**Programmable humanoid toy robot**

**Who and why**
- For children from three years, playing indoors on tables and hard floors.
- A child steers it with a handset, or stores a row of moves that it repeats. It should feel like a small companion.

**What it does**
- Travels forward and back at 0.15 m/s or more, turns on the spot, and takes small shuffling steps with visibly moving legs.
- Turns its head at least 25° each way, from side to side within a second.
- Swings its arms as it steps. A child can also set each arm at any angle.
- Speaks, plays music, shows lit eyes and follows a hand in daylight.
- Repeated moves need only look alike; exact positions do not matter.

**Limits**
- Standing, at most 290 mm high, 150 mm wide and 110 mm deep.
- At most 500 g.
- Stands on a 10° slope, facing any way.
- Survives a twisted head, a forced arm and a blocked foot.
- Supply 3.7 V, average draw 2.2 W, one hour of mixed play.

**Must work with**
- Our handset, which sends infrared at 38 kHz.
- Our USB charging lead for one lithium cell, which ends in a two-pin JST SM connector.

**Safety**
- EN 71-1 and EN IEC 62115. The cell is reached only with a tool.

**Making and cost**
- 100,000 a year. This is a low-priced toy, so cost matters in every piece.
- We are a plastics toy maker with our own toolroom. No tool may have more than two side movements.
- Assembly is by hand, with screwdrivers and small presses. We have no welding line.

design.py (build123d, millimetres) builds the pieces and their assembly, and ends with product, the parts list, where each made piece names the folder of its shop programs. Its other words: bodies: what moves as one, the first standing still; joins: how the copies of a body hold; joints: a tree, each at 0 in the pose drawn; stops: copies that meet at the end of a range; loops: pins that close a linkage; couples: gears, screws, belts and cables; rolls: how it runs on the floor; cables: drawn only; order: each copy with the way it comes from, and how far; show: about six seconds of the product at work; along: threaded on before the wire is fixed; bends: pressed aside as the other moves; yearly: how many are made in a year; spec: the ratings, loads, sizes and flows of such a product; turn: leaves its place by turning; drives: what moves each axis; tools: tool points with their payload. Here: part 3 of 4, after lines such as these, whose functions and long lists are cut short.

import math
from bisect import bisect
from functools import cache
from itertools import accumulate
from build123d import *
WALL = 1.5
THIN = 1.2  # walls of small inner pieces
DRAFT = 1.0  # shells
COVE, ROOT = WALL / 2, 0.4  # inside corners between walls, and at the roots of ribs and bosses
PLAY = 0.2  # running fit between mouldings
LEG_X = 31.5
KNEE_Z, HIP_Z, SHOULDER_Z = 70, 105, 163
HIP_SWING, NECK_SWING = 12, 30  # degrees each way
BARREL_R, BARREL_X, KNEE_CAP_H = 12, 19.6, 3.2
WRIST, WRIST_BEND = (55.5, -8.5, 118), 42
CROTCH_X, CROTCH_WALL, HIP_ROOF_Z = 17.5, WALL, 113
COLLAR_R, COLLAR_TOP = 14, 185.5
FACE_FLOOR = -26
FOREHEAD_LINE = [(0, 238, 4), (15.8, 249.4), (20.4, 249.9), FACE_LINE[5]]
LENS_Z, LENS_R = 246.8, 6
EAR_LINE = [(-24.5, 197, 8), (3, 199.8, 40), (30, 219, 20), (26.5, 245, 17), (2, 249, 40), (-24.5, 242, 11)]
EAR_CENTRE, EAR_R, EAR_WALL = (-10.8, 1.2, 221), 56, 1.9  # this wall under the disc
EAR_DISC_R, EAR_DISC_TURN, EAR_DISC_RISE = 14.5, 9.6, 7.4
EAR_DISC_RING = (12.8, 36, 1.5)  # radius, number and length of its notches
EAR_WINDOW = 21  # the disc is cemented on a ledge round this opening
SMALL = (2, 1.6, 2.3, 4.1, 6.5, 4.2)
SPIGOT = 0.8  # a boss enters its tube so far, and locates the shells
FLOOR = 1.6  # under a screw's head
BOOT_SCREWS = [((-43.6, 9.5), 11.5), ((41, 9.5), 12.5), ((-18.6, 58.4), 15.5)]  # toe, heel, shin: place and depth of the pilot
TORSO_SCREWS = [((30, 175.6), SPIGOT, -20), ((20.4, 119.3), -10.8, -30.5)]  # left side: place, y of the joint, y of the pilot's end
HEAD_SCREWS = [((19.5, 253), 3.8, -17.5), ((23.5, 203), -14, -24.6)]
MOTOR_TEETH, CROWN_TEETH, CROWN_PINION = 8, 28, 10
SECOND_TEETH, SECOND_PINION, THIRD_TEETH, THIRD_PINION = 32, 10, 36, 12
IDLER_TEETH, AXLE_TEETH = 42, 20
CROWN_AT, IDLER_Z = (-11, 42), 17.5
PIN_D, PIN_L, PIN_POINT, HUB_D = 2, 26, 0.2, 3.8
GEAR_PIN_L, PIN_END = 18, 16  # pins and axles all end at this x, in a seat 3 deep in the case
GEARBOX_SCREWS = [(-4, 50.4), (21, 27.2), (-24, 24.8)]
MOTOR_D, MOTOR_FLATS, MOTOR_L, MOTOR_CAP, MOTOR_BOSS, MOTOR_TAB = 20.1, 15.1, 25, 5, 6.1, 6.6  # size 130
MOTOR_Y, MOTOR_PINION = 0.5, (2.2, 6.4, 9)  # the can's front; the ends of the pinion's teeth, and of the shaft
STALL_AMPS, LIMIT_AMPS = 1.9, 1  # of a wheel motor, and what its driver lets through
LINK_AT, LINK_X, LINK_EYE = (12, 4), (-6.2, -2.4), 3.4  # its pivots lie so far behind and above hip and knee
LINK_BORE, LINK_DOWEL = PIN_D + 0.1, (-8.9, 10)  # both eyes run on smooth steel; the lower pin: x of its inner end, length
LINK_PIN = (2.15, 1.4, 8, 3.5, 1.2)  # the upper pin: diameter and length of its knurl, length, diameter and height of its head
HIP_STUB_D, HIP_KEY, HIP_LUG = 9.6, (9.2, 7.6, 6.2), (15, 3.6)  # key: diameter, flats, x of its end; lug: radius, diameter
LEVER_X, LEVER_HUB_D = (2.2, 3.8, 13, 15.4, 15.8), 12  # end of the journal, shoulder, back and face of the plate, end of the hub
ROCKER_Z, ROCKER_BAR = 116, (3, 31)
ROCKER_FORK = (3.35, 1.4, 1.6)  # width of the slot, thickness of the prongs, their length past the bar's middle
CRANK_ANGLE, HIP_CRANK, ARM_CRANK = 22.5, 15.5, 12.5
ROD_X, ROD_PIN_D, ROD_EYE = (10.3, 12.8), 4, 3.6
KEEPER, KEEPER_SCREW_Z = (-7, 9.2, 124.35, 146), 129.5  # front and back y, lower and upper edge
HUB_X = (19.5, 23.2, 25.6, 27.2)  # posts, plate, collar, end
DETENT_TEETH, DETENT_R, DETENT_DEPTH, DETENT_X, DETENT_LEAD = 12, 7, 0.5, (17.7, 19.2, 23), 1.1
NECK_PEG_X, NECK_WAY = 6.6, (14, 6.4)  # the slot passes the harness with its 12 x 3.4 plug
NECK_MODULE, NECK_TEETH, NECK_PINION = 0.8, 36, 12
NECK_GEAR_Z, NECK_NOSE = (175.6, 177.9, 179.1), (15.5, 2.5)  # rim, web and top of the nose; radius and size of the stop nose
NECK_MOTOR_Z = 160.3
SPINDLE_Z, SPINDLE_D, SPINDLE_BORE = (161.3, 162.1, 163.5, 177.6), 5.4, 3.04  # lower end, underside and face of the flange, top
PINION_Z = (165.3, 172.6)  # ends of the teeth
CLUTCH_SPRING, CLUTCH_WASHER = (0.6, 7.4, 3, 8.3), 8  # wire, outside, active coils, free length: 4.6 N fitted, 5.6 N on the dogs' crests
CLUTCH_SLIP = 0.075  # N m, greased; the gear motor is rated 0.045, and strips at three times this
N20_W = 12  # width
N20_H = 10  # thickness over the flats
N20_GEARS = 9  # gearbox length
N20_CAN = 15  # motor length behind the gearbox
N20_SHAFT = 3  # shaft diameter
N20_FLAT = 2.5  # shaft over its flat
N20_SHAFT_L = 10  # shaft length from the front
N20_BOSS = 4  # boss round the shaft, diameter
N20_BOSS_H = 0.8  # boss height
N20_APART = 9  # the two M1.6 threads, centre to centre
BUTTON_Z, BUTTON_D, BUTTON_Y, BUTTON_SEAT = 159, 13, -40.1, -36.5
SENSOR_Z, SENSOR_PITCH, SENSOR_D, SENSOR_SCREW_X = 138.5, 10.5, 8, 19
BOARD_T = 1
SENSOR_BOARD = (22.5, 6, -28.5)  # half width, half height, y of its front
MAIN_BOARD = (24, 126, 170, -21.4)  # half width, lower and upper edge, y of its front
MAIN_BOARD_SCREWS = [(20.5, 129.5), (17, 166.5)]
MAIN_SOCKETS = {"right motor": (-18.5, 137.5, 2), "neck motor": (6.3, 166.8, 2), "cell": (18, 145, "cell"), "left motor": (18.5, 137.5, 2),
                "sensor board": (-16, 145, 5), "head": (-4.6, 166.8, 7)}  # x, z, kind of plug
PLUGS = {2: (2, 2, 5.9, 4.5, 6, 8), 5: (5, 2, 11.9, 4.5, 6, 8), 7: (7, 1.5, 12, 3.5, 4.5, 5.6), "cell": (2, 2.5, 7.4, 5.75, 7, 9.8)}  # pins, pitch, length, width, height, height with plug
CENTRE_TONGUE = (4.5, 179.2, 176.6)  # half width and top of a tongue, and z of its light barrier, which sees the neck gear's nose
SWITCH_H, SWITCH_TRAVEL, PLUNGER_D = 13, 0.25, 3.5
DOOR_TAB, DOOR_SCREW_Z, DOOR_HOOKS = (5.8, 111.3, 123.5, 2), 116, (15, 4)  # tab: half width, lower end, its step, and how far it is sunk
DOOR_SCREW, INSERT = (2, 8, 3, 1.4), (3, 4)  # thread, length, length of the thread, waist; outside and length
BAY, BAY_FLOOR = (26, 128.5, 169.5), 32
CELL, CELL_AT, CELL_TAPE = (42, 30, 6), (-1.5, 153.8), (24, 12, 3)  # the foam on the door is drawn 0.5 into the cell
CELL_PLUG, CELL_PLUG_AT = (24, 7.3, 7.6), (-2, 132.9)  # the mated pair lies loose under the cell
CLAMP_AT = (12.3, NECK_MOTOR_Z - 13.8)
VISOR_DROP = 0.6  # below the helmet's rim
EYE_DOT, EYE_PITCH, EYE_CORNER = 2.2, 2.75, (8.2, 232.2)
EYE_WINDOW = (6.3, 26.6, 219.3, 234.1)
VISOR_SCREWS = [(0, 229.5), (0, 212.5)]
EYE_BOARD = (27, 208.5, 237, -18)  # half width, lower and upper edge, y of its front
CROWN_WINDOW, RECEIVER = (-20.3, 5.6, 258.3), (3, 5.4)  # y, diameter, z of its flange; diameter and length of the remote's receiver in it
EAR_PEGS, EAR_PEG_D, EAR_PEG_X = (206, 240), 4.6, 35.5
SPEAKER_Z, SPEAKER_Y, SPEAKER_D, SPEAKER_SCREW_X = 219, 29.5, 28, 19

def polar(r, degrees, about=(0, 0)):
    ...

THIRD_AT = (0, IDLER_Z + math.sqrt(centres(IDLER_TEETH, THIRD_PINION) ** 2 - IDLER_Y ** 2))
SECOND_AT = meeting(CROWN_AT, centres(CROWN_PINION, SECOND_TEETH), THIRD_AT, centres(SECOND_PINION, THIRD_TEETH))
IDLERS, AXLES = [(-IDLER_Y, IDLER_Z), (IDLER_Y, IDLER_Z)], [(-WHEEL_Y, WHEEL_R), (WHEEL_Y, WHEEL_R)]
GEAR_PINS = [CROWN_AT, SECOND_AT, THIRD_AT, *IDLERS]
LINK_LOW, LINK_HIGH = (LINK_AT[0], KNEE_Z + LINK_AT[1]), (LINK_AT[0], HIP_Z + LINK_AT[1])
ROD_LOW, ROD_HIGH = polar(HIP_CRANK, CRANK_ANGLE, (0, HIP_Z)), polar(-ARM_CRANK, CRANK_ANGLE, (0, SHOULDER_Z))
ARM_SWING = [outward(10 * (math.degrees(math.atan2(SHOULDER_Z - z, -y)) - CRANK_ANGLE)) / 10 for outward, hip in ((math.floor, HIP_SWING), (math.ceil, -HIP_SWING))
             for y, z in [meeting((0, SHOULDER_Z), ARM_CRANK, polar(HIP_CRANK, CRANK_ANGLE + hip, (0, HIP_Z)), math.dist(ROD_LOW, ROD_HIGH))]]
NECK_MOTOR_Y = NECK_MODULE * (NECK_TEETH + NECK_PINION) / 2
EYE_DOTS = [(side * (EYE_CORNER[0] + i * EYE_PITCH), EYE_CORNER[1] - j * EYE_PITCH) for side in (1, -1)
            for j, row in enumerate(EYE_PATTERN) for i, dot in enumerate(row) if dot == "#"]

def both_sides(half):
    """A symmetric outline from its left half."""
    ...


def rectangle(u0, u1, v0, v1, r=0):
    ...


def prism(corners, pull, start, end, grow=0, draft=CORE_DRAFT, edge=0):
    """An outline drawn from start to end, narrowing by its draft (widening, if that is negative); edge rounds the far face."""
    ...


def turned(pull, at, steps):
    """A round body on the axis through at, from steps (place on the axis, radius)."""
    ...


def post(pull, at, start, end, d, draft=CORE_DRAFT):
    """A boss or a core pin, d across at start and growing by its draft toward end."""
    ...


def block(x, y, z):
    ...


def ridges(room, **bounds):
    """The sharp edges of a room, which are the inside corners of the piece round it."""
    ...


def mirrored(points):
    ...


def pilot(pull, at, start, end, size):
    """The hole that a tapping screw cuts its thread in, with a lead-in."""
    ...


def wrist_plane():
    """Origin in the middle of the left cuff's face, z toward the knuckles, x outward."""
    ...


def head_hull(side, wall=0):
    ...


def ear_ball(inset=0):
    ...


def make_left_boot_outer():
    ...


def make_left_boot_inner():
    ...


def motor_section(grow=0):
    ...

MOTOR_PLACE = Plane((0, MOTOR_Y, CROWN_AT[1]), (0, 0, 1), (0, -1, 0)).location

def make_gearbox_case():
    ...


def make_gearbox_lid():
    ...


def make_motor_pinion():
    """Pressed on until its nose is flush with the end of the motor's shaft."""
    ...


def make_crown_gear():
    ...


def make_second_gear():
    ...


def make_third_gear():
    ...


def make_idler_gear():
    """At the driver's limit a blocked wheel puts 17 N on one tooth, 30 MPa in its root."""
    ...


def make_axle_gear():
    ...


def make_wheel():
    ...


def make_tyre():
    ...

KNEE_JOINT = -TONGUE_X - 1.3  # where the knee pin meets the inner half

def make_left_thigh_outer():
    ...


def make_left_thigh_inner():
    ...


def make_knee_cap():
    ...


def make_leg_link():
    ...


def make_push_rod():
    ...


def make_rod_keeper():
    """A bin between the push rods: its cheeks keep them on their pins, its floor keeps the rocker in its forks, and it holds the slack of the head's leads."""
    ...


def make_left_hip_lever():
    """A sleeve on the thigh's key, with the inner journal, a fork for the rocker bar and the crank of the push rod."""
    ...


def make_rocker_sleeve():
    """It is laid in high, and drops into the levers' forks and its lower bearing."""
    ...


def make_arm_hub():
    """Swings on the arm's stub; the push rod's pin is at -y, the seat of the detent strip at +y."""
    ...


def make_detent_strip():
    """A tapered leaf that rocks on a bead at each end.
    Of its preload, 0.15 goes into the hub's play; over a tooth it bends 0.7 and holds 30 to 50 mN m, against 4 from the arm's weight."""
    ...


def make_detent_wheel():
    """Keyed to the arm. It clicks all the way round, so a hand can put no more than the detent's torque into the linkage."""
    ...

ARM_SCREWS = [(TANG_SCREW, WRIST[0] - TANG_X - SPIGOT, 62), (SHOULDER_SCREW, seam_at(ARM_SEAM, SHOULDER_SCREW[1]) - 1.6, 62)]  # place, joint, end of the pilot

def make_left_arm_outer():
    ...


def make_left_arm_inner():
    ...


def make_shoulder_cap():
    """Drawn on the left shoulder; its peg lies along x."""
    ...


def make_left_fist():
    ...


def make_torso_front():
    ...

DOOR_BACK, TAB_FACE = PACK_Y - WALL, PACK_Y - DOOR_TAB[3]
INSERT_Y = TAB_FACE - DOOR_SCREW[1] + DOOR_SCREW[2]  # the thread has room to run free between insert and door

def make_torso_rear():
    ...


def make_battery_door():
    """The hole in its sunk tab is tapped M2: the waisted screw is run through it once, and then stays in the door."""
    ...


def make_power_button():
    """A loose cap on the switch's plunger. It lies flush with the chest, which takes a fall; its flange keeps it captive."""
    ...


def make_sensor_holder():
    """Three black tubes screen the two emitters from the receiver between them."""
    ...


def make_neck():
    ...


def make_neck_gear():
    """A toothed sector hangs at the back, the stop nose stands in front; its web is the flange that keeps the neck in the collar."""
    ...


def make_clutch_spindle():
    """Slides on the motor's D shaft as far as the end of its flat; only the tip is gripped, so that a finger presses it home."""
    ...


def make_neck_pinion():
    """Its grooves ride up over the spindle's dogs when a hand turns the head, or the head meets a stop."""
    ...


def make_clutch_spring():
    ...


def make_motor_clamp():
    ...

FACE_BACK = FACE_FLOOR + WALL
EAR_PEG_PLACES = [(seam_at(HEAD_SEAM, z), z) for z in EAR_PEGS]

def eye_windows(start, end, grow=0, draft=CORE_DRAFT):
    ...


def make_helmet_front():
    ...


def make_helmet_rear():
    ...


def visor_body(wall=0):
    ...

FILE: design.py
def make_visor():
    with BuildPart() as room:
        add(visor_body(WALL))
        fillet(ridges(room, y=(-45, FACE_FLOOR - 0.05)), ROOT)
        add([post("y", at, FACE_FLOOR, -45, SMALL[5]) for at in VISOR_SCREWS], mode=Mode.SUBTRACT)
    with BuildPart() as visor:
        add(visor_body())
        add(room.part, mode=Mode.SUBTRACT)
        add([pilot("y", at, FACE_FLOOR, -36.3, SMALL) for at in VISOR_SCREWS], mode=Mode.SUBTRACT)
        add([post("y", at, FACE_FLOOR - 1, -45, EYE_DOT, 0) for at in EYE_DOTS], mode=Mode.SUBTRACT)  # the eyes' dots
    return visor.part


def diffuser_body(wall=0):
    _, half, low, high = EYE_WINDOW
    return head_hull(-1, VISOR_DROP + WALL + 0.3 + wall) & prism(rectangle(-half - 1.3, half + 1.3, low - 1.4, high + 1.4, 4.5), "y", FACE_FLOOR, -45, -wall, DRAFT)


def make_eye_diffuser():
    """A milky cup behind the visor, with a tapered light pipe in each dot; 0.2 all round takes up the shrinkage of the two resins."""
    with BuildPart() as pipes:
        add([post("y", at, -40, FACE_FLOOR - 1, EYE_DOT - 2.5 * PLAY, DRAFT) for at in EYE_DOTS])
        add(head_hull(-1, VISOR_DROP + 0.05), mode=Mode.INTERSECT)
    with BuildPart() as diffuser:
        add(diffuser_body())
        add(pipes.part)
        add(diffuser_body(THIN), mode=Mode.SUBTRACT)
        add(post("y", VISOR_SCREWS[0], FACE_FLOOR, -45, SMALL[5] + 0.5, 0), mode=Mode.SUBTRACT)
    return diffuser.part


def make_eye_baffle():
    """Two light boxes between the helmet's floor and the eye board."""
    board = EYE_BOARD[3]
    with BuildPart() as baffle:
        add(eye_windows(FACE_BACK, board, THIN))
        add(prism(rectangle(-EYE_WINDOW[0], EYE_WINDOW[0], VISOR_SCREWS[1][1] - 3.2, EYE_WINDOW[3] - 1, 2), "y", FACE_BACK, FACE_BACK + THIN))
        add([post("y", at, board, FACE_BACK + 0.5, SMALL[5] + 0.4) for at in VISOR_SCREWS])
        add(eye_windows(FACE_BACK, board + 1, 0), mode=Mode.SUBTRACT)
        add([post("y", at, board + 1, FACE_BACK - 1, SMALL[2], 0) for at in VISOR_SCREWS], mode=Mode.SUBTRACT)
    return baffle.part


def forehead_body(wall=0):
    flare = [(FACE_FLOOR, 30), (FACE_FLOOR - 2, 29), (FACE_FLOOR - 3, 16), (FACE_FLOOR - 5, 10.5), (FACE_FLOOR - 8, LENS_R + 1.2)]
    return turned("y", (0, LENS_Z), [(y + wall * (k > 0), r - wall * 0.6) for k, (y, r) in enumerate(flare)]) & prism(both_sides(FOREHEAD_LINE), "y", FACE_FLOOR, -45, -0.15 - wall * 0.8, DRAFT)


def make_forehead_insert():
    at, front = (0, LENS_Z), FACE_FLOOR - 10.6
    with BuildPart() as room:
        add(forehead_body(1.4))
        add(post("y", at, FACE_FLOOR, front + 2.9, 2 * LENS_R - 3, -DRAFT))
        add(post("y", at, FACE_FLOOR, front, SMALL[5]), mode=Mode.SUBTRACT)
    with BuildPart() as insert:
        add(forehead_body())
        add(turned("y", at, [(front + 4, LENS_R), (front + 0.3, LENS_R - 0.1), (front, LENS_R - 0.4), (front, 4.6), (front + 0.7, 4.3), (front + 0.7, 3.3),
                             (front + 1.4, 3), (front + 1.4, 2.2), (front + 0.8, 1.4), (front + 0.6, 0.5)]))  # the dummy lens
        add(room.part, mode=Mode.SUBTRACT)
        add(pilot("y", at, FACE_FLOOR, front + 2.9, SMALL), mode=Mode.SUBTRACT)
    return insert.part


def make_crown_window():
    r = CROWN_WINDOW[1] / 2
    with BuildPart() as window:
        add(turned("z", (0, 0), [(-1, r + 1), (0, r + 1), (0, r - 0.03), (2.8, r - 0.06), (3.6, r - 0.5), (4.2, r - 1.4), (4.4, 0.5)]))
        add(turned("z", (0, 0), [(-1, RECEIVER[0] / 2 + 0.09), (2.7, RECEIVER[0] / 2 + 0.05), (3.3, 1), (3.55, 0.4)]), mode=Mode.SUBTRACT)  # the receiver's lens stands above the helmet
    return window.part


def ear_disc_plane():
    y, z = math.sin(math.radians(EAR_DISC_TURN)), math.sin(math.radians(EAR_DISC_RISE))
    return Plane(EAR_CENTRE, z_dir=(math.sqrt(1 - y * y - z * z), y, z))


def ear_disc(grow=0):
    """A piece of the ear's ball, about its centre, with a bevelled edge."""
    top, low = EAR_R + 0.3 + 3 * grow, EAR_R - 0.9
    edge, seat = math.degrees(math.asin((EAR_DISC_R + grow) / EAR_R)), math.degrees(math.asin((EAR_DISC_R + grow / 2) / EAR_R))
    with BuildPart() as disc:
        with BuildSketch(Plane.XZ):
            with BuildLine():
                ThreePointArc((0, low), polar(low, 90 - seat / 2), polar(low, 90 - seat))
                Line(polar(low, 90 - seat), polar(top, 90 - edge))
                ThreePointArc(polar(top, 90 - edge), polar(top, 90 - edge / 2), (0, top))
                Line((0, top), (0, low))
            make_face()
        revolve(axis=Axis.Z)
    return disc.part


def make_ear_disc():
    r, notches, long = EAR_DISC_RING
    with BuildPart() as disc:
        add(ear_disc())
        with Locations((0, 0, math.sqrt((EAR_R + 0.5) ** 2 - (r - long) ** 2))):
            Torus(r - long, 0.5, mode=Mode.SUBTRACT)
        notch = prism(rectangle(-long / 2, long / 2, -0.45, 0.45), "z", EAR_R, EAR_R + 0.6, draft=-20).rotate(Axis.Y, math.degrees(math.asin(r / EAR_R)))
        add([notch.rotate(Axis.Z, (k + 0.5) * 360 / notches) for k in range(notches)], mode=Mode.SUBTRACT)
    return disc.part


def ear_hollow(wall=WALL):
    return ear_ball(wall) & prism(EAR_LINE, "x", 20, 50, -wall, DRAFT)


@cache
def make_left_ear():
    with BuildPart() as ear:
        add(ear_hollow(0))
        add(ear_hollow(), mode=Mode.SUBTRACT)
        add((ear_disc_plane() * post("z", (0, 0), EAR_R - 6, EAR_R, 2 * EAR_DISC_R - 2, 35) & ear_ball(1)) - ear_ball(EAR_WALL))
        add([head_hull(side, -0.06) for side in (1, -1)], mode=Mode.SUBTRACT)  # its rim follows the helmet
        add([post("x", at, EAR_PEG_X, 50, EAR_PEG_D - 0.05) & ear_ball(1) for at in EAR_PEG_PLACES])
        add([post("x", at, EAR_PEG_X + 4, EAR_PEG_X - 1, 2) for at in EAR_PEG_PLACES], mode=Mode.SUBTRACT)
        add(ear_disc_plane() * ear_disc(0.3), mode=Mode.SUBTRACT)
        x, *middle = ear_disc_plane().from_local_coords((0, 0, EAR_R - WALL))
        add(post("x", middle, x - 6, x + 4, EAR_WINDOW, 0), mode=Mode.SUBTRACT)
    return ear.part


def make_speaker_clamp():
    at, r, face = (0, SPEAKER_Z), SPEAKER_D / 2, SPEAKER_Y - 3.1
    with BuildPart() as clamp:
        with BuildSketch(Plane.XZ.offset(-face)):
            with Locations(at):
                Circle(r + 0.8)
                SlotCenterToCenter(2 * SPEAKER_SCREW_X, 6)
        extrude(amount=1.4, taper=-DRAFT)
        add(post("y", at, SPEAKER_Y - 1.1, face - 0.5, 2 * r - 0.4))  # bears on the speaker's rim
        add([post("y", at, face - 2, SPEAKER_Y, 2 * r - 3.7, DRAFT), *(post("y", (x, SPEAKER_Z), face - 2, face + 1, SMALL[2], 0) for x in (SPEAKER_SCREW_X, -SPEAKER_SCREW_X))], mode=Mode.SUBTRACT)
    return clamp.part


# ================================================================ steel pins
def make_axle():
    with BuildPart() as axle:
        Cylinder(PIN_D / 2, PIN_L)  # the knurls under wheel and gear are drawn smooth
        chamfer(axle.edges().filter_by(GeomType.CIRCLE), PIN_POINT)
    return axle.part


def make_rocker_bar():
    with BuildPart() as bar:
        Cylinder(ROCKER_BAR[0] / 2, ROCKER_BAR[1])  # the knurl under the sleeve is drawn smooth
        chamfer(bar.edges().filter_by(GeomType.CIRCLE), PIN_POINT)
    return bar.part


# ================================================================ boards, each with its parts side up
MAIN_MID, EYE_MID = (MAIN_BOARD[1] + MAIN_BOARD[2]) / 2, (EYE_BOARD[1] + EYE_BOARD[2]) / 2
MAIN_PLACE = Plane((0, MAIN_BOARD[3], MAIN_MID), (-1, 0, 0), (0, 1, 0)).location
SENSOR_PLACE = Plane((0, SENSOR_BOARD[2] + BOARD_T, SENSOR_Z), (1, 0, 0), (0, -1, 0)).location
EYE_PLACE = Plane((0, EYE_BOARD[3] + BOARD_T, EYE_MID), (1, 0, 0), (0, -1, 0)).location
MAIN_OUTLINE = both_sides([(MAIN_BOARD[0], MAIN_BOARD[1] - MAIN_MID, 2), (MAIN_BOARD[0], MAIN_BOARD[2] - MAIN_MID, 2),
                           (CENTRE_TONGUE[0], MAIN_BOARD[2] - MAIN_MID, 1), (CENTRE_TONGUE[0], CENTRE_TONGUE[1] - MAIN_MID, 1)])
MAIN_HOLES = [(x, z - MAIN_MID) for x, z in mirrored(MAIN_BOARD_SCREWS)]
SENSOR_OUTLINE = rectangle(-SENSOR_BOARD[0], SENSOR_BOARD[0], -SENSOR_BOARD[1], SENSOR_BOARD[1] + 4, 2)
SENSOR_HOLES = mirrored([(SENSOR_SCREW_X, 0)])
EYE_OUTLINE = both_sides([(EYE_BOARD[0], EYE_BOARD[1] - EYE_MID, 2), (EYE_BOARD[0], EYE_BOARD[2] - EYE_MID, 2), (9, EYE_BOARD[2] - EYE_MID, 2), (9, EYE_BOARD[2] + 6 - EYE_MID, 2)])
EYE_HOLES = [(x, z - EYE_MID) for x, z in VISOR_SCREWS]
EYE_SOCKETS = {"main board": (13, 213, 7), "speaker": (-18, 213, 2)}  # on its back: x, z, kind of plug
SOCKET_PINS = 0.55  # a socket's row of pins stands so far above its middle
TOUCH_PAD, RECEIVER_PADS, SENSOR_PADS = (5, 240), (-3, 240), (-9, SENSOR_Z + 7.7, 2.6)  # wires are soldered in: x, z, pitch
SWITCH_LEGS = [(sx * 3.25, sy * 2.25) for sx in (1, -1) for sy in (1, -1)]


def bare_board(corners, screws, leads):
    with BuildPart() as board:
        add(prism(corners, "z", 0, BOARD_T, draft=0))
        for places, d in ((screws, 2.2), (leads, 1)):
            if places:
                with Locations(*places):
                    Cylinder(d / 2, 3 * BOARD_T, mode=Mode.SUBTRACT)
    return board.part


def make_main_board():
    return bare_board(MAIN_OUTLINE, MAIN_HOLES, [(x, y + BUTTON_Z - MAIN_MID) for x, y in SWITCH_LEGS])


def make_sensor_board():
    return bare_board(SENSOR_OUTLINE, SENSOR_HOLES, [(k * SENSOR_PITCH + s * 1.27, 0) for k in (-1, 1) for s in (1, -1)])


def make_eye_board():
    return bare_board(EYE_OUTLINE, EYE_HOLES, [])


# ================================================================ bought parts
UP, DOWN = (Align.CENTER, Align.CENTER, Align.MIN), (Align.CENTER, Align.CENTER, Align.MAX)


def make_screw(d, length, washer=0):
    """Pan-head tapping screw with a cross recess, with a fixed washer if that is given a diameter."""
    head, high = 1.89 * d, 0.83 * d
    with BuildPart() as screw:
        add(turned("z", (0, 0), [(-length, 0.1 * d), (0.8 * d - length, d / 2), (0, d / 2), (0, head / 2), (0.55 * high, head / 2), (high, head / 3)]))
        if washer:
            Cylinder(washer / 2, 0.5, align=UP)
        with BuildSketch(Plane.XY.offset(high)):
            Rectangle(d, 0.22 * d)
            Rectangle(0.22 * d, d)
        extrude(amount=-0.55 * high, mode=Mode.SUBTRACT)
    return screw.part


def make_gear_pin():
    with BuildPart() as pin:
        Cylinder(PIN_D / 2, GEAR_PIN_L, align=UP)
        chamfer(pin.edges().filter_by(GeomType.CIRCLE), PIN_POINT)
    return pin.part


def make_link_dowel():
    with BuildPart() as pin:
        Cylinder(PIN_D / 2, LINK_DOWEL[1], align=UP)
        chamfer(pin.edges().filter_by(GeomType.CIRCLE), PIN_POINT)
    return pin.part


def make_link_pin():
    """Knurled under its head only, so that the link runs on a smooth shank."""
    over, knurl, length, head, high = LINK_PIN
    ridge = 0.14
    with BuildPart() as pin:
        add(turned("z", (0, 0), [(-length, PIN_D / 2 - 0.25), (0.6 - length, PIN_D / 2), (0, PIN_D / 2)]))
        with BuildSketch():
            with PolarLocations(over / 2 - ridge, 12):
                Circle(ridge)
        extrude(amount=-knurl)
        with BuildSketch(Plane.XZ):
            with BuildLine():
                TangentArc((0, high), (head / 2, 0), tangent=(1, 0))
                Polyline((head / 2, 0), (0, 0), (0, high))
            make_face()
        revolve(axis=Axis.Z)
    return pin.part


def make_door_screw():
    """ISO 7045 head; the waist behind the thread keeps it captive."""
    d, length, thread, waist = DOOR_SCREW
    with BuildPart() as screw:
        add(make_screw(d, length) & block((-d, d), (-d, d), (0, d)))
        add(turned("z", (0, 0), [(-length, d / 2 - 0.2), (0.2 - length, d / 2), (thread - length, d / 2), (thread - length + 0.3, waist / 2), (0, waist / 2)]))
    return screw.part


def make_door_insert():
    with BuildPart() as insert:
        with BuildSketch():
            Circle(INSERT[0] / 2)
            Circle(DOOR_SCREW[0] / 2, mode=Mode.SUBTRACT)
        extrude(amount=-INSERT[1])
    return insert.part


def make_wheel_motor():
    with BuildPart() as motor:
        extrude(motor_section(), MOTOR_CAP - MOTOR_L)
        fillet(motor.faces().sort_by(Axis.Z)[-1].edges(), 0.9)
        extrude(motor_section(-0.5).moved(Pos(0, 0, MOTOR_CAP - MOTOR_L)), -MOTOR_CAP)  # plastic end cap
        Cylinder(MOTOR_BOSS / 2, 1.6, align=UP)
        Cylinder(PIN_D / 2 + 0.02, 5.2, mode=Mode.SUBTRACT)
        with Locations((0, 0, -MOTOR_L)):
            Cylinder(MOTOR_BOSS / 2, 1.5, align=DOWN)
            with Locations((MOTOR_TAB, 0), (-MOTOR_TAB, 0)):
                Box(0.4, 2, 3, align=DOWN)  # terminals
    return motor.part


def make_wheel_motor_shaft():
    with BuildPart() as shaft:
        with Locations((0, 0, MOTOR_PINION[2])):
            Cylinder(PIN_D / 2, 11.5, align=DOWN)
        chamfer(shaft.edges().group_by(Axis.Z)[-1], 0.2)
    return shaft.part


def make_n20_motor():
    end = -N20_GEARS - N20_CAN
    top = Align.CENTER, Align.CENTER, Align.MAX
    with BuildPart() as motor:
        Box(N20_W, N20_H, 1.5, align=top)  # front plate
        with Locations((0, 0, -N20_GEARS + 1)):
            Box(N20_W, N20_H, 1, align=top)
        with Locations((N20_W / 2 - 1.1, 1.1 - N20_H / 2, -0.5), (1.1 - N20_W / 2, N20_H / 2 - 1.1, -0.5)):
            Cylinder(1, N20_GEARS - 1, align=top)  # posts between the plates
        with Locations((-1.8, -1.8, 0.8 - N20_GEARS)):
            Cylinder(2.9, 3.2, align=(Align.CENTER, Align.CENTER, Align.MIN))  # a middle gear
        Cylinder(N20_BOSS / 2, N20_BOSS_H, align=(Align.CENTER, Align.CENTER, Align.MIN))
        Cylinder(N20_SHAFT / 2 + 0.03, 4, mode=Mode.SUBTRACT)
        with Locations((-N20_APART / 2, 0, 0), (N20_APART / 2, 0, 0)):
            Cylinder(0.8, 4, mode=Mode.SUBTRACT)
        with BuildSketch(Plane.XY.offset(-N20_GEARS)):
            Circle(N20_W / 2)
            Rectangle(N20_W + 1, N20_H, mode=Mode.INTERSECT)
        extrude(amount=-N20_CAN)
        with Locations((0, 0, end)):
            Cylinder(2.5, 1, align=top)  # rear bearing
        with Locations((-4, 0, end), (4, 0, end)):
            Box(0.4, 1.8, 3, align=top)  # terminals
    return motor.part


def make_n20_shaft():
    with BuildPart() as shaft:
        with Locations((0, 0, -4.5)):
            Cylinder(N20_SHAFT / 2, N20_SHAFT_L + 4.5, align=(Align.CENTER, Align.CENTER, Align.MIN))
        with Locations((0, N20_FLAT - N20_SHAFT / 2, N20_BOSS_H + 0.2)):
            Box(N20_SHAFT, N20_SHAFT, N20_SHAFT_L, align=(Align.CENTER, Align.MIN, Align.MIN), mode=Mode.SUBTRACT)
        with BuildSketch(Plane.XY.offset(-4.5)):
            Circle(3.3)
            with PolarLocations(3.5, 22):
                Rectangle(0.9, 0.5)  # teeth of the last gear
        extrude(amount=2.8)
    return shaft.part


def make_speaker_basket():
    r = SPEAKER_D / 2
    with BuildPart() as basket:
        add(turned("z", (0, 0), [(0, r), (-1.1, r), (-1.1, r - 2.3), (-3.1, 11.4), (-3.1, 6.75), (-4.6, 6.75), (-5, 6.3)]))
        add(turned("z", (0, 0), [(0.1, r - 2), (-0.6, r - 2), (-0.6, r - 2.8), (-2.6, 11)]), mode=Mode.SUBTRACT)
        with PolarLocations(8.9, 6):
            Cylinder(1.1, 12, mode=Mode.SUBTRACT)
        with Locations((0, -8.9, -3.1)):
            Box(5, 3.6, 0.6, align=DOWN)  # solder pads
    return basket.part


def make_speaker_cone():
    line = [(0, -0.8), (3, -1.2), (5, -2), (9.2, -0.6), (10.2, -0.4), (11.2, -0.6), (SPEAKER_D / 2 - 2.02, -0.6)]
    with BuildPart() as cone:
        with BuildSketch(Plane.XZ):
            Polygon(*line, *((r, z + 0.25) for r, z in line[::-1]), align=None)
        revolve(axis=Axis.Z)
    return cone.part


def make_cell():
    with BuildPart() as cell:
        Box(*CELL, align=UP)
        fillet(cell.edges().filter_by(Axis.X), 1.6)
    return cell.part


def make_cell_tape():
    with BuildPart() as tape:
        Box(*CELL_TAPE, align=UP)
    return tape.part


def make_plug(kind):
    """A JST socket and its keyed plug, drawn as one"""
    pins, pitch, long, wide, high, mated = PLUGS[kind]
    with BuildPart() as plug:
        Box(long, wide, high, align=UP)
        Box(long - 0.9, wide - 1.1, mated, align=UP)
        with Locations((0, wide / 2, high / 2)):
            Box(pitch * pins - 2.6, 1, high / 2, align=UP, mode=Mode.SUBTRACT)  # the key
    return plug.part


def make_cell_plug():
    """A mated JST SM pair with its latch, drawn as one"""
    long, wide, high = CELL_PLUG
    with BuildPart() as plug:
        Box(long, wide, high - 2.4, align=UP)
        Box(long / 2, wide - 2.5, high, align=UP)
    return plug.part


def make_switch_body():
    with BuildPart() as body:
        Box(6, 6, 3.5, align=UP)
        with Locations((0, 0, 2.2)):
            Cylinder(1.85, 2, align=UP, mode=Mode.SUBTRACT)
        with Locations(*((x, y, 1.3) for x, y in SWITCH_LEGS)):
            Box(0.6, 0.6, 4.5, align=DOWN)
    return body.part


def make_switch_plunger():
    with BuildPart() as plunger:
        with Locations((0, 0, 2.2 + SWITCH_TRAVEL)):
            Cylinder(PLUNGER_D / 2, SWITCH_H - 2.2 - SWITCH_TRAVEL, align=UP)
    return plunger.part


def make_infrared_diode():
    with BuildPart() as diode:
        Cylinder(2.5, 8.6, align=UP)
        fillet(diode.edges().group_by(Axis.Z)[-1], 2.4)
        Cylinder(2.9, 1, align=UP)
        with Locations((1.27, 0), (-1.27, 0)):
            Box(0.5, 0.5, 2.4, align=DOWN)
    return diode.part


def make_remote_receiver():
    d, long = RECEIVER
    with BuildPart() as receiver:
        with Locations((0, 0, -0.9)):
            Cylinder(d / 2, long, align=UP)
        fillet(receiver.edges().group_by(Axis.Z)[-1], d / 2 - 0.1)
        Cylinder(d / 2 + 0.4, 0.9, align=DOWN)
        with GridLocations(1.27, 1, 3, 1):
            Box(0.4, 0.4, 3, align=DOWN)
    return receiver.part


def make_infrared_receiver():
    with BuildPart() as receiver:
        Box(3.95, 3.95, 0.8, align=UP)
    return receiver.part


def make_touch_foil():
    with BuildPart() as foil:
        add(head_hull(-1, WALL + 0.02) & block((-9, 9), (-15, -3), (255, 265)))
        add(head_hull(-1, WALL + 0.22), mode=Mode.SUBTRACT)
    return foil.part


# ================================================================ right-hand pieces
def mirror_of(make):
    with BuildPart() as piece:
        add(mirror(make(), Plane.YZ, mode=Mode.PRIVATE))
    return piece.part


def make_right_boot_outer():
    return mirror_of(make_left_boot_outer)


def make_right_boot_inner():
    return mirror_of(make_left_boot_inner)


def make_right_thigh_outer():
    return mirror_of(make_left_thigh_outer)


def make_right_thigh_inner():
    return mirror_of(make_left_thigh_inner)


def make_right_hip_lever():
    return mirror_of(make_left_hip_lever)


def make_right_arm_outer():
    return mirror_of(make_left_arm_outer)


def make_right_arm_inner():
    return mirror_of(make_left_arm_inner)


def make_right_fist():
    return mirror_of(make_left_fist)


def make_right_ear():
    return mirror_of(make_left_ear)


# ================================================================ places
def aimed(at, way, x_dir=None):
    """A part's +z turned the given way."""
    return Plane(origin=at, x_dir=x_dir, z_dir=way).location


def meshed(phase, teeth, at, other_teeth, other_at):
    """The turn at which a gear falls into the teeth of one that is turned by phase."""
    way = math.degrees(math.atan2(other_at[1] - at[1], other_at[0] - at[0]))
    return (way + 180 + 180 / other_teeth + (way - phase) * teeth / other_teeth) % (360 / other_teeth)


SECOND_TURN = meshed(0, CROWN_PINION, CROWN_AT, SECOND_TEETH, SECOND_AT)
THIRD_TURN = meshed(SECOND_TURN, SECOND_PINION, SECOND_AT, THIRD_TEETH, THIRD_AT)
IDLER_TURNS = [meshed(THIRD_TURN, THIRD_PINION, THIRD_AT, IDLER_TEETH, at) for at in IDLERS]
AXLE_TURNS = [meshed(turn, IDLER_TEETH, at, AXLE_TEETH, axle) for turn, at, axle in zip(IDLER_TURNS, IDLERS, AXLES)]
SIDES = (1, -1)  # left, right
LEGS = [Pos(s * LEG_X, 0, 0) for s in SIDES]
ROD_LEAN = math.degrees(math.atan2(ROD_LOW[0] - ROD_HIGH[0], ROD_HIGH[1] - ROD_LOW[1]))
SPEAKER_PLACE = aimed((0, SPEAKER_Y, SPEAKER_Z), (0, 1, 0), (-1, 0, 0))
SWITCH_PLACE = aimed((0, MAIN_BOARD[3], BUTTON_Z), (0, -1, 0), (1, 0, 0))
NECK_MOTOR_PLACE = Pos(0, NECK_MOTOR_Y, NECK_MOTOR_Z)
WRISTS = [Pos((s - 1) * WRIST[0], 0, 0) * wrist_plane().location for s in SIDES]
EAR_DISCS = [aimed((s * EAR_CENTRE[0], *EAR_CENTRE[1:]), (s * ear_disc_plane().z_dir.X, *tuple(ear_disc_plane().z_dir)[1:])) for s in SIDES]


def in_legs(places, turns=None):
    return [leg * Pos(0, *at) * Rot(turn, 0, 0) for leg in LEGS for at, turn in zip(places, turns or [0] * len(places))]


def on_shoulders(angle):
    """The right-hand copy is the left one turned over about its own middle line."""
    return [Pos(0, 0, SHOULDER_Z) * Rot(angle, 0, 0) * Rot(0, 90 - 90 * s, 0) for s in SIDES]


def across(x, at, way):
    """A screw or pin on each side, at x (left) and pointing its +z outward (way 1) or inward (-1)."""
    return [aimed((s * x, *at), (s * way, 0, 0)) for s in SIDES]


def from_behind(places, y):
    return [aimed((x, y, z), (0, 1, 0)) for x, z in places]


if __name__ == "__main__":
    shell_screw, screw, long_screw, washer_screw = make_screw(2.6, 8), make_screw(2, 8), make_screw(2, 18), make_screw(2, 6, 6)
    case, lid, motor, shaft, pinion = make_gearbox_case(), make_gearbox_lid(), make_wheel_motor(), make_wheel_motor_shaft(), make_motor_pinion()
    crown, second, third, idler, axle_gear = make_crown_gear(), make_second_gear(), make_third_gear(), make_idler_gear(), make_axle_gear()
    axle, wheel, tyre, gear_pin, link_pin, dowel = make_axle(), make_wheel(), make_tyre(), make_gear_pin(), make_link_pin(), make_link_dowel()
    link, rod, hub, strip, detent = make_leg_link(), make_push_rod(), make_arm_hub(), make_detent_strip(), make_detent_wheel()
    knee_cap, shoulder_cap, disc, diode = make_knee_cap(), make_shoulder_cap(), make_ear_disc(), make_infrared_diode()
    plugs = {kind: make_plug(kind) for kind in PLUGS}
    sockets = [(aimed((x, MAIN_BOARD[3] + BOARD_T, z), (0, 1, 0), (1, 0, 0)), kind) for x, z, kind in MAIN_SOCKETS.values()]
    sockets += [(aimed((x, EYE_BOARD[3] + BOARD_T, z), (0, 1, 0), (1, 0, 0)), kind) for x, z, kind in EYE_SOCKETS.values()]
    assembly = Compound(children=[
        Location() * make_torso_rear(),  # Torso rear-1
        Location() * make_torso_front(),  # Torso front-1
        Location() * make_battery_door(),  # Battery door-1
        Location() * make_power_button(),  # Power button-1
        Location() * make_sensor_holder(),  # Sensor holder-1

        SENSOR_PLACE * make_sensor_board(),  # Sensor board-1
        *[SENSOR_PLACE * Pos(s * SENSOR_PITCH, 0, BOARD_T) * diode for s in SIDES],  # Infrared emitter
        SENSOR_PLACE * Pos(0, 0, BOARD_T) * make_infrared_receiver(),  # Infrared receiver-1
        MAIN_PLACE * make_main_board(),  # Main board-1
        SWITCH_PLACE * make_switch_body(),  # Power switch-1
        SWITCH_PLACE * make_switch_plunger(),  # Switch plunger-1
        *[place * plugs[2] for place, kind in sockets if kind == 2],  # Two-pin plug
        *[place * plugs[5] for place, kind in sockets if kind == 5],  # Five-pin plug
        *[place * plugs[7] for place, kind in sockets if kind == 7],  # Seven-pin plug
        *[place * plugs["cell"] for place, kind in sockets if kind == "cell"],  # Supply plug
        aimed((CELL_AT[0], DOOR_BACK, CELL_AT[1]), (0, -1, 0), (1, 0, 0)) * make_cell_tape(),  # Cell tape-1
        aimed((CELL_AT[0], BAY_FLOOR, CELL_AT[1]), (0, 1, 0), (1, 0, 0)) * make_cell(),  # Cell-1
        aimed((CELL_PLUG_AT[0], BAY_FLOOR, CELL_PLUG_AT[1]), (0, 1, 0), (1, 0, 0)) * make_cell_plug(),  # Cell plug-1
        NECK_MOTOR_PLACE * make_n20_motor(),  # Neck motor-1
        NECK_MOTOR_PLACE * make_n20_shaft(),  # Neck motor shaft-1
        Pos(0, NECK_MOTOR_Y, 0) * make_clutch_spindle(),  # Clutch spindle-1
        Pos(0, NECK_MOTOR_Y, 0) * make_neck_pinion(),  # Neck pinion-1
        Pos(0, NECK_MOTOR_Y, PINION_Z[1]) * make_clutch_spring(),  # Clutch spring-1
        Pos(0, NECK_MOTOR_Y, SPINDLE_Z[3]) * make_screw(2, 6, CLUTCH_WASHER),  # Clutch screw-1
        Location() * make_motor_clamp(),  # Motor clamp-1
        Location() * make_neck(),  # Neck-1
        Location() * make_neck_gear(),  # Neck gear-1
        Location() * make_helmet_front(),  # Helmet front-1
        Location() * make_helmet_rear(),  # Helmet rear-1
        Location() * make_visor(),  # Visor-1
        Location() * make_eye_diffuser(),  # Eye diffuser-1
        Location() * make_eye_baffle(),  # Eye baffle-1
        EYE_PLACE * make_eye_board(),  # Eye board-1
        Pos(0, CROWN_WINDOW[0], CROWN_WINDOW[2] - 1) * make_remote_receiver(),  # Remote receiver-1
        Location() * make_forehead_insert(),  # Forehead insert-1
        Pos(0, CROWN_WINDOW[0], CROWN_WINDOW[2]) * make_crown_window(),  # Crown window-1
        Location() * make_touch_foil(),  # Touch foil-1
        SPEAKER_PLACE * make_speaker_basket(),  # Speaker-1
        SPEAKER_PLACE * make_speaker_cone(),  # Speaker cone-1
        Location() * make_speaker_clamp(),  # Speaker clamp-1
        Location() * make_left_ear(),  # Left ear-1
        Location() * make_right_ear(),  # Right ear-1
        *[place * disc for place in EAR_DISCS],  # Ear disc
        Location() * make_left_arm_outer(),  # Left arm outer-1
        Location() * make_left_arm_inner(),  # Left arm inner-1
        WRISTS[0] * make_left_fist(),  # Left fist-1
        Location() * make_right_arm_outer(),  # Right arm outer-1
        Location() * make_right_arm_inner(),  # Right arm inner-1
        WRISTS[1] * make_right_fist(),  # Right fist-1
        *[Rot(0, 0, 90 - 90 * s) * shoulder_cap for s in SIDES],  # Shoulder cap
        *[place * hub for place in on_shoulders(CRANK_ANGLE)],  # Arm hub
        *[place * strip for place in on_shoulders(CRANK_ANGLE)],  # Detent strip
        *[place * detent for place in on_shoulders(CRANK_ANGLE)],  # Detent wheel
        *[Pos(0, *ROD_LOW) * Rot(ROD_LEAN, 0, 0) * Rot(0, 0, 90 - 90 * s) * rod for s in SIDES],  # Push rod
        Location() * make_rod_keeper(),  # Rod keeper-1
        Pos(0, 0, HIP_Z) * make_left_hip_lever(),  # Left hip lever-1
        Pos(0, 0, HIP_Z) * make_right_hip_lever(),  # Right hip lever-1
        Pos(0, 0, ROCKER_Z) * make_rocker_sleeve(),  # Rocker sleeve-1
        aimed((0, 0, ROCKER_Z), (1, 0, 0)) * make_rocker_bar(),  # Rocker bar-1
        LEGS[0] * make_left_thigh_outer(),  # Left thigh outer-1
        LEGS[0] * make_left_thigh_inner(),  # Left thigh inner-1
        LEGS[1] * make_right_thigh_outer(),  # Right thigh outer-1
        LEGS[1] * make_right_thigh_inner(),  # Right thigh inner-1
        *[place * knee_cap for place in across(LEG_X + BARREL_X, (0, KNEE_Z), 1)],  # Knee cap
        *[leg * Pos(0, *LINK_LOW) * Rot(0, 0, 90 - 90 * s) * link for leg, s in zip(LEGS, SIDES)],  # Leg link
        *[place * link_pin for place in across(LEG_X + LINK_X[1] + 0.5 + WALL, LINK_HIGH, 1)],  # Link pin
        *[place * dowel for place in across(LEG_X + LINK_DOWEL[0], LINK_LOW, 1)],  # Link dowel
        LEGS[0] * make_left_boot_outer(),  # Left boot outer-1
        LEGS[0] * make_left_boot_inner(),  # Left boot inner-1
        LEGS[1] * make_right_boot_outer(),  # Right boot outer-1
        LEGS[1] * make_right_boot_inner(),  # Right boot inner-1
        *[leg * case for leg in LEGS],  # Gearbox case
        *[leg * lid for leg in LEGS],  # Gearbox lid
        *[leg * MOTOR_PLACE * motor for leg in LEGS],  # Wheel motor
        *[leg * MOTOR_PLACE * shaft for leg in LEGS],  # Wheel motor shaft
        *[leg * MOTOR_PLACE * Rot(0, 0, 180 / MOTOR_TEETH) * pinion for leg in LEGS],  # Motor pinion
        *[place * crown for place in in_legs([CROWN_AT])],  # Crown gear
        *[place * second for place in in_legs([SECOND_AT], [SECOND_TURN])],  # Second gear
        *[place * third for place in in_legs([THIRD_AT], [THIRD_TURN])],  # Third gear
        *[place * idler for place in in_legs(IDLERS, IDLER_TURNS)],  # Idler gear
        *[place * aimed((PIN_END, 0, 0), (-1, 0, 0)) * gear_pin for place in in_legs(GEAR_PINS)],  # Gear pin
        *[place * axle_gear for place in in_legs(AXLES, AXLE_TURNS)],  # Axle gear
        *[place * aimed((PIN_END - PIN_L / 2, 0, 0), (1, 0, 0)) * axle for place in in_legs(AXLES)],  # Axle
        *[place * wheel for place in in_legs(AXLES)],  # Wheel
        *[place * tyre for place in in_legs(AXLES)],  # Tyre
        *[place * aimed((-SPIGOT - FLOOR, 0, 0), (-1, 0, 0)) * screw for place in in_legs(GEARBOX_SCREWS)],  # Gearbox screw
        *[across(LEG_X - SPIGOT - FLOOR, at, -1)[k] * shell_screw for k in (0, 1) for at, _ in BOOT_SCREWS],  # Boot screw
        *[place * shell_screw for place in across(LEG_X + KNEE_JOINT - FLOOR, (0, KNEE_Z), -1)],  # Knee screw
        *[place * shell_screw for place in across(LEG_X + SPIGOT + FLOOR, (0, HIP_Z), 1)],  # Thigh screw
        *[place * shell_screw for place in across(HIP_KEY[2] - FLOOR, (0, HIP_Z), -1)],  # Lever screw
        *[place * shell_screw for place in across(DETENT_X[0], (0, SHOULDER_Z), -1)],  # Shoulder screw
        *[across(joint - FLOOR, at, -1)[k] * screw for k in (0, 1) for at, joint, _ in ARM_SCREWS],  # Arm screw
        aimed((0, KEEPER[1] - THIN, KEEPER_SCREW_Z), (0, -1, 0)) * screw,  # Keeper screw-1
        *[aimed((x, 0, NECK_GEAR_Z[1]), (0, 0, -1)) * washer_screw for x in (NECK_PEG_X, -NECK_PEG_X)],  # Neck screw
        *[place * shell_screw for at, joint, _ in TORSO_SCREWS for place in from_behind(mirrored([at]), joint + FLOOR)],  # Torso screw
        *[place * shell_screw for at, joint, _ in HEAD_SCREWS for place in from_behind(mirrored([at]), joint + FLOOR)],  # Helmet screw
        *[place * screw for place in from_behind(mirrored(MAIN_BOARD_SCREWS), MAIN_BOARD[3] + BOARD_T)],  # Board screw
        *[place * screw for place in from_behind(mirrored([(SENSOR_SCREW_X, SENSOR_Z)]), SENSOR_BOARD[2] + BOARD_T)],  # Sensor screw
        *[aimed((x, NECK_MOTOR_Y - N20_H / 2 - 2, z), (0, -1, 0)) * screw for x, z in mirrored([CLAMP_AT])],  # Clamp screw
        *[aimed((x, SPEAKER_Y - 4.5, SPEAKER_Z), (0, -1, 0)) * screw for x in (SPEAKER_SCREW_X, -SPEAKER_SCREW_X)],  # Speaker screw
        *[place * long_screw for place in from_behind(VISOR_SCREWS, EYE_BOARD[3] + BOARD_T)],  # Visor screw
        from_behind([(0, LENS_Z)], FACE_BACK)[0] * screw,  # Forehead screw-1
        from_behind([(0, DOOR_SCREW_Z)], INSERT_Y)[0] * make_door_insert(),  # Door insert-1
        from_behind([(0, DOOR_SCREW_Z)], TAB_FACE)[0] * make_door_screw(),  # Door screw-1
    ])


# ================================================================ the product
def made(names, material, finish, **more):
    return {name: {"folder": name.lower().replace(" ", "_"), "material": material, "finish": finish, **more} for name in names}


def handed(*names):
    return [f"{side} {name}" for side in ("Left", "Right") for name in names]


def unit(name, material, finish, grams, **more):
    return {"bought": name, "material": material, "finish": finish, "grams": grams, **more}


def copies(name, count, k=0):
    """The k-th set of count copies."""
    return [f"{name}-{k * count + i + 1}" for i in range(count)]


def put(what, way=None, travel=40):
    return {"put": what if isinstance(what, list) else [what], **({"from": way, "travel": travel} if way else {})}


def on_plug(name, pin):
    """Where a core leaves its plug. Every socket faces backward, with pin 1 toward the robot's left."""
    (x, z, kind), board = (MAIN_SOCKETS[name], MAIN_BOARD) if name in MAIN_SOCKETS else (EYE_SOCKETS[name], EYE_BOARD)
    pins, pitch, *_, mated = PLUGS[kind]
    return x + ((pins + 1) / 2 - pin) * pitch, board[3] + BOARD_T + mated, z


def wire(d, finish, *runs):
    """A cable through runs of (body, point, point, ...)."""
    stops = [(body, Vector(p)) for body, *points in runs for p in points]
    ways = [((p - stops[max(k - 1, 0)][1]).normalized() if k else Vector()) + ((stops[k + 1][1] - p).normalized() if k + 1 < len(stops) else Vector()) for k, (_, p) in enumerate(stops)]
    return {"d": d, "finish": finish, "through": [[body, list(p), list(way.normalized())] for (body, p), way in zip(stops, ways)]}


X, Y, Z, FRONT, BELOW, INWARD = [1, 0, 0], [0, 1, 0], [0, 0, 1], [0, -1, 0], [0, 0, -1], [-1, 0, 0]
CORES = [f"{colour} pvc" for colour in ("red", "black", "white", "yellow", "green", "blue", "orange")]
RED, BLACK = CORES[:2]
BUNDLE = [*(polar(0.9, a) for a in (180, 120, 240)), (0, 0), *(polar(0.9, a) for a in (60, 300, 0))]  # seven cores laid up round in the neck
WHEEL_MOTOR, NECK_MOTOR = "small brushed DC motor 130, 3.7 V, 13000 rpm", "micro metal gear motor N20, 3 V, 60 rpm"
SPEAKER, SWITCH = "small loudspeaker 28 x 5, 8 ohm, 0.5 W", "tactile switch 6 x 6 x 13, through-hole, 1.6 N"
SELF_TAPPING = [{"male": True, "d": 2, "pitch": -0.9, "from": [0, 0, 0], "to": [0, 0, -6]}]
RATIO = CROWN_TEETH * SECOND_TEETH * THIRD_TEETH * AXLE_TEETH / (MOTOR_TEETH * CROWN_PINION * SECOND_PINION * THIRD_PINION)
GEAR_YIELD = 0.65  # five greased plastic meshes
NECK_RATIO, NECK_YIELD = NECK_TEETH / NECK_PINION, 0.9
PAIR = [(1, 1, RED), (2, -1, BLACK)]  # pin, side, core
MAIN_PLUGS, EYE_PLUGS = [*copies("Two-pin plug", 3), "Five-pin plug-1", "Seven-pin plug-1", "Supply plug-1"], ["Two-pin plug-4", "Seven-pin plug-2"]

bodies = {
    "torso": ["Torso rear-1"],
    "head": [*(f"{n}-1" for n in ("Neck", "Neck gear", "Helmet front", "Helmet rear", "Visor", "Eye diffuser", "Eye baffle", "Eye board", "Remote receiver", "Forehead insert",
                                  "Crown window", "Touch foil", "Speaker", "Speaker cone", "Speaker clamp", "Left ear", "Right ear", "Forehead screw")),
             *EYE_PLUGS, *copies("Helmet screw", 4), *(c for n in ("Ear disc", "Neck screw", "Speaker screw", "Visor screw") for c in copies(n, 2))],
    "neck rotor": ["Neck motor shaft-1", "Clutch spindle-1", "Neck pinion-1", "Clutch spring-1", "Clutch screw-1"],
    "button": ["Power button-1", "Switch plunger-1"],
    "rocker": ["Rocker sleeve-1", "Rocker bar-1"],
}
joints = [
    {"name": "neck", "type": "hinge", "on": "torso", "moves": "head", "at": [0, 0, COLLAR_TOP], "axis": Z, "range": [-NECK_SWING, NECK_SWING]},
    {"name": "neck rotor", "type": "hinge", "on": "torso", "moves": "neck rotor", "at": [0, NECK_MOTOR_Y, NECK_MOTOR_Z], "axis": Z},
    {"name": "button", "type": "slide", "on": "torso", "moves": "button", "at": [0, BUTTON_SEAT, BUTTON_Z], "axis": Y, "range": [0, SWITCH_TRAVEL]},
    {"name": "rocker", "type": "turn-slide", "on": "torso", "moves": "rocker", "at": [0, 0, ROCKER_Z], "axis": Z},
]
joins = [["Clutch spindle-1", "Neck motor shaft-1", "press"], ["Rocker bar-1", "Rocker sleeve-1", "press"], ["Crown window-1", "Helmet front-1", "glue"],
         ["Touch foil-1", "Helmet front-1", "glue"], ["Cell tape-1", "Battery door-1", "glue"], ["Door insert-1", "Torso rear-1", "press"],
         ["Power switch-1", "Main board-1", "solder"], ["Remote receiver-1", "Crown window-1", "glue"],
         *([c, "Sensor board-1", "solder"] for c in (*copies("Infrared emitter", 2), "Infrared receiver-1")),
         *([c, "Main board-1", "solder"] for c in MAIN_PLUGS), *([c, "Eye board-1", "solder"] for c in EYE_PLUGS)]
stops = [{"joint": "neck", "at": s * NECK_SWING, "between": ["Neck gear-1", "Torso front-1"]} for s in SIDES]
couples = [{"follows": "neck rotor", "drive": "neck", "ratio": -NECK_RATIO, "between": ["Neck pinion-1", "Neck gear-1"]}]
# The clutch sets the neck's peak torque, whether the motor or a hand turns it. A light barrier on the main board finds straight ahead by the gear's nose.
drives = [{"joint": "neck", "by": ["Neck motor-1", "Neck motor shaft-1"], "rated": round(0.045 * NECK_RATIO * NECK_YIELD, 2),
           "peak": round(CLUTCH_SLIP * NECK_RATIO * NECK_YIELD, 2), "speed": 60 * 6 / NECK_RATIO}]
# The hips have no motors: the wheels pull one foot ahead, the rocker sends the other leg back, and the rods swing the arms.
# Standing, the two foot gearboxes hold hips, knees and shoulders through the floor
loops, wheels, limb_steps, rod_steps, leg_wires = [], [], [], [], []

for k, (s, side) in enumerate(zip(SIDES, ("left", "right"))):
    own, one, x = lambda name: f"{side.title()} {name}-1", lambda name: f"{name}-{k + 1}", s * LEG_X
    out, into = [s, 0, 0], [-s, 0, 0]
    idlers, axle_gears, pins = copies("Idler gear", 2, k), copies("Axle gear", 2, k), copies("Gear pin", 5, k)
    bodies |= {f"{side} thigh": [own("thigh outer"), own("thigh inner"), own("hip lever"), *map(one, ("Knee cap", "Knee screw", "Thigh screw", "Lever screw"))],
               f"{side} shin": [own("boot outer"), own("boot inner"), *map(one, ("Gearbox case", "Gearbox lid", "Wheel motor", "Link dowel")), *pins,
                                *copies("Gearbox screw", 3, k), *copies("Boot screw", 3, k)],
               f"{side} link": [one("Leg link")], f"{side} rod": [one("Push rod")], f"{side} hub": [one("Arm hub"), one("Detent strip")],
               f"{side} arm": [own("arm outer"), own("arm inner"), own("fist"), *map(one, ("Shoulder cap", "Detent wheel", "Shoulder screw")), *copies("Arm screw", 2, k)],
               f"{side} rotor": [one("Wheel motor shaft"), one("Motor pinion")], f"{side} crown": [one("Crown gear")],
               f"{side} second gear": [one("Second gear")], f"{side} third gear": [one("Third gear")]}
    hinge = lambda name, on, moves, at, **more: {"name": f"{side} {name}", "type": "hinge", "on": on if on == "torso" else f"{side} {on}", "moves": f"{side} {moves}", "at": at, "axis": X, **more}
    joints += [hinge("hip", "torso", "thigh", [s * CROTCH_X, 0, HIP_Z], range=[-HIP_SWING, HIP_SWING], holds_by="load"),
               hinge("knee", "thigh", "shin", [x, 0, KNEE_Z], range=[-HIP_SWING, HIP_SWING], holds_by="load"),
               hinge("link", "torso", "link", [x + s * sum(LINK_X) / 2, *LINK_HIGH]),
               hinge("shoulder", "torso", "hub", [s * HUB_X[2], 0, SHOULDER_Z], range=ARM_SWING, holds_by="load"),
               hinge("arm pose", "hub", "arm", [s * HUB_X[2], 0, SHOULDER_Z], holds_by=[one("Detent strip"), one("Detent wheel")]),  # all round
               hinge("rod", "thigh", "rod", [s * sum(ROD_X) / 2, *ROD_LOW]),
               hinge("rotor", "shin", "rotor", [x, MOTOR_Y, CROWN_AT[1]], axis=Y),
               *(hinge(name, "shin", name, [x + 5, *at]) for name, at in (("crown", CROWN_AT), ("second gear", SECOND_AT), ("third gear", THIRD_AT)))]
    loops += [{"between": [f"{side} link", f"{side} shin"], "at": [x + s * sum(LINK_X) / 2, *LINK_LOW], "axis": X},
              {"between": [f"{side} rod", f"{side} hub"], "at": [s * sum(ROD_X) / 2, *ROD_HIGH], "axis": X},
              {"between": ["rocker", f"{side} thigh"], "type": "slot", "at": [s * (LEVER_X[2] + ROCKER_FORK[1] / 2), 0, ROCKER_Z], "axis": Z, "along": X}]
    stops += [{"joint": f"{side} hip", "at": end * HIP_SWING, "between": [own("thigh inner"), shell]} for end, shell in ((1, "Torso rear-1"), (-1, "Torso front-1"))]
    joins += [[one("Motor pinion"), one("Wheel motor shaft"), "press"], [one("Knee cap"), own("thigh outer"), "glue"], [one("Shoulder cap"), own("arm outer"), "glue"],
              [one("Detent strip"), one("Arm hub"), "press"], [one("Link pin"), "Torso rear-1", "press"], [one("Link dowel"), own("boot inner"), "press"],
              *([pin, one("Gearbox case"), "press"] for pin in pins),
              [one("Ear disc"), own("ear"), "glue"], [own("ear"), "Helmet rear-1", "glue"]]
    axle_steps = []
    for i, end in enumerate(("front", "rear")):
        n = 2 * k + i + 1
        bodies |= {f"{side} {end} idler": [idlers[i]], f"{side} {end} wheel": [f"{name}-{n}" for name in ("Axle", "Axle gear", "Wheel", "Tyre")]}
        joints += [hinge(f"{end} idler", "shin", f"{end} idler", [x + 9, *IDLERS[i]]), hinge(f"{end} wheel", "shin", f"{end} wheel", [x, *AXLES[i]])]
        joins += [[f"Wheel-{n}", f"Axle-{n}", "press"], [f"Axle gear-{n}", f"Axle-{n}", "press"], [f"Tyre-{n}", f"Wheel-{n}", "press"]]
        wheels.append([f"{side} {end} wheel", f"Tyre-{n}"])
        axle_steps += [{"group": f"{side} {end} axle", "steps": [put(f"Wheel-{n}"), put(f"Tyre-{n}", X, 12), put(f"Axle-{n}", X, 25), put(f"Axle gear-{n}", X, 12)]},
                       put(f"@{side} {end} axle", INWARD)]
    train = [("rear wheel", axle_gears[1], "rear idler", idlers[1], -AXLE_TEETH / IDLER_TEETH), ("rear idler", idlers[1], "third gear", one("Third gear"), -IDLER_TEETH / THIRD_PINION),
             ("third gear", one("Third gear"), "front idler", idlers[0], -THIRD_PINION / IDLER_TEETH), ("front idler", idlers[0], "front wheel", axle_gears[0], -IDLER_TEETH / AXLE_TEETH),
             ("third gear", one("Third gear"), "second gear", one("Second gear"), -THIRD_TEETH / SECOND_PINION),
             ("second gear", one("Second gear"), "crown", one("Crown gear"), -SECOND_TEETH / CROWN_PINION),
             ("crown", one("Crown gear"), "rotor", one("Motor pinion"), -CROWN_TEETH / MOTOR_TEETH)]
    couples += [{"follows": f"{side} {follows}", "drive": f"{side} {drive}", "ratio": ratio, "between": [b, a]} for drive, a, follows, b, ratio in train]
    drives.append({"joint": f"{side} rear wheel", "by": [one("Wheel motor"), one("Wheel motor shaft")], "rated": round(0.0007 * RATIO * GEAR_YIELD, 3),
                   "peak": round(0.0037 * LIMIT_AMPS / STALL_AMPS * RATIO * GEAR_YIELD, 3), "speed": round(13000 * 6 / RATIO)})
    gearbox = [put(one("Gearbox case")), put(pins, INWARD), put(idlers, INWARD), *axle_steps, *(put(one(n), INWARD) for n in ("Third gear", "Second gear", "Crown gear")),
               {"group": f"{side} motor", "steps": [put([one("Wheel motor"), one("Wheel motor shaft")]), put(one("Motor pinion"), FRONT, 12)]}, put(f"@{side} motor", INWARD),
               put(one("Gearbox lid"), INWARD), put(copies("Gearbox screw", 3, k), INWARD)]
    leg = [put(own("boot inner")), put(one("Link dowel"), out, 15), put(one("Leg link"), out), {"group": f"{side} gearbox", "steps": gearbox}, put(f"@{side} gearbox", out, 50), put(own("boot outer"), out, 50),
           put(copies("Boot screw", 3, k), into), put(own("thigh outer"), out), put(own("thigh inner"), into), put(one("Knee screw"), into), put(one("Thigh screw"), out),
           put(one("Knee cap"), out, 12), put(own("hip lever"), into, 12), put(one("Lever screw"), into, 12)]
    arm = [put(own("arm outer")), put(own("fist"), into, 25), put(own("arm inner"), into), put(copies("Arm screw", 2, k), into, 25), put(one("Shoulder cap"), out, 15),
           put(one("Arm hub"), into, 20), put(one("Detent strip"), into, 12), put(one("Detent wheel"), into, 15), put(one("Shoulder screw"), into, 15)]
    limb_steps += [{"group": f"{side} leg", "steps": leg}, put(f"@{side} leg", FRONT, 100), put(one("Link pin"), out, 20), {"group": f"{side} arm", "steps": arm}, put(f"@{side} arm", FRONT, 70)]
    rod_steps.append({"put": [one("Push rod")], "path": [[-s * 3.2, 0, 0], [0, 0, 5], [0, -60, 0]]})
    for pin, pole, finish in PAIR:
        way, tail, fold = x + s * (sum(LINK_X) / 2 + pole * 0.55), MOTOR_Y + MOTOR_L + 2.2, s * (31 + pole * 0.55)
        last = [(x - s * 3.4, tail - 0.7, 50.4), (x, tail, CROWN_AT[1] + MOTOR_TAB)] if pole > 0 else [(x - s * 5.6, tail, 47.5), (x - s * 5.6, tail + 0.6, 41), (x - s * 3.6, tail + 0.3, 36.6), (x, tail, CROWN_AT[1] - MOTOR_TAB)]
        leg_wires.append(wire(0.9, finish, ("torso", on_plug(f"{side} motor", pin), (s * 22 + pole * 0.7, -6, 138.5), (fold, 4, 140), (fold, 27, 140), (fold, 33, 134), (fold, 27, 128),
                                            (fold - s * 1.5, 11, 127), (way, 5.4, 121), (way, 5.8, 114)),
                              (f"{side} thigh", (way, 6.2, 104), (way, 5, 92)),
                              (f"{side} shin", (way, 6.2, 79), (way, 6.4, 68), (way, 8.5, 59.5), (way, 15, 55.3), (way - s * 0.4, 21.5, 53), *last)))

face_steps = [put("Helmet front-1"), {"group": "crown", "steps": [put("Crown window-1"), put("Remote receiver-1", BELOW, 10)]},
              *({"put": [name], "path": [[0, 0, -6], [0, 40, 0]]} for name in ("@crown", "Touch foil-1")),
              {"group": "visor", "steps": [put("Visor-1"), put("Eye diffuser-1", Y, 20)]}, put("@visor", FRONT, 20), put("Forehead insert-1", FRONT, 20), put("Forehead screw-1", Y),
              put("Eye baffle-1", Y), {"group": "eye board", "steps": [put("Eye board-1"), put(EYE_PLUGS, Y, 10)]}, put("@eye board", Y), put(copies("Visor screw", 2), Y)]
head_steps = [put("Helmet rear-1"), put(["Speaker-1", "Speaker cone-1"], FRONT, 60), put("Speaker clamp-1", FRONT, 60), put(copies("Speaker screw", 2), FRONT, 60),
              {"group": "neck", "steps": [put("Neck-1"), put("Neck gear-1", BELOW, 10), put(copies("Neck screw", 2), BELOW, 10)]}, put("@neck", FRONT)]
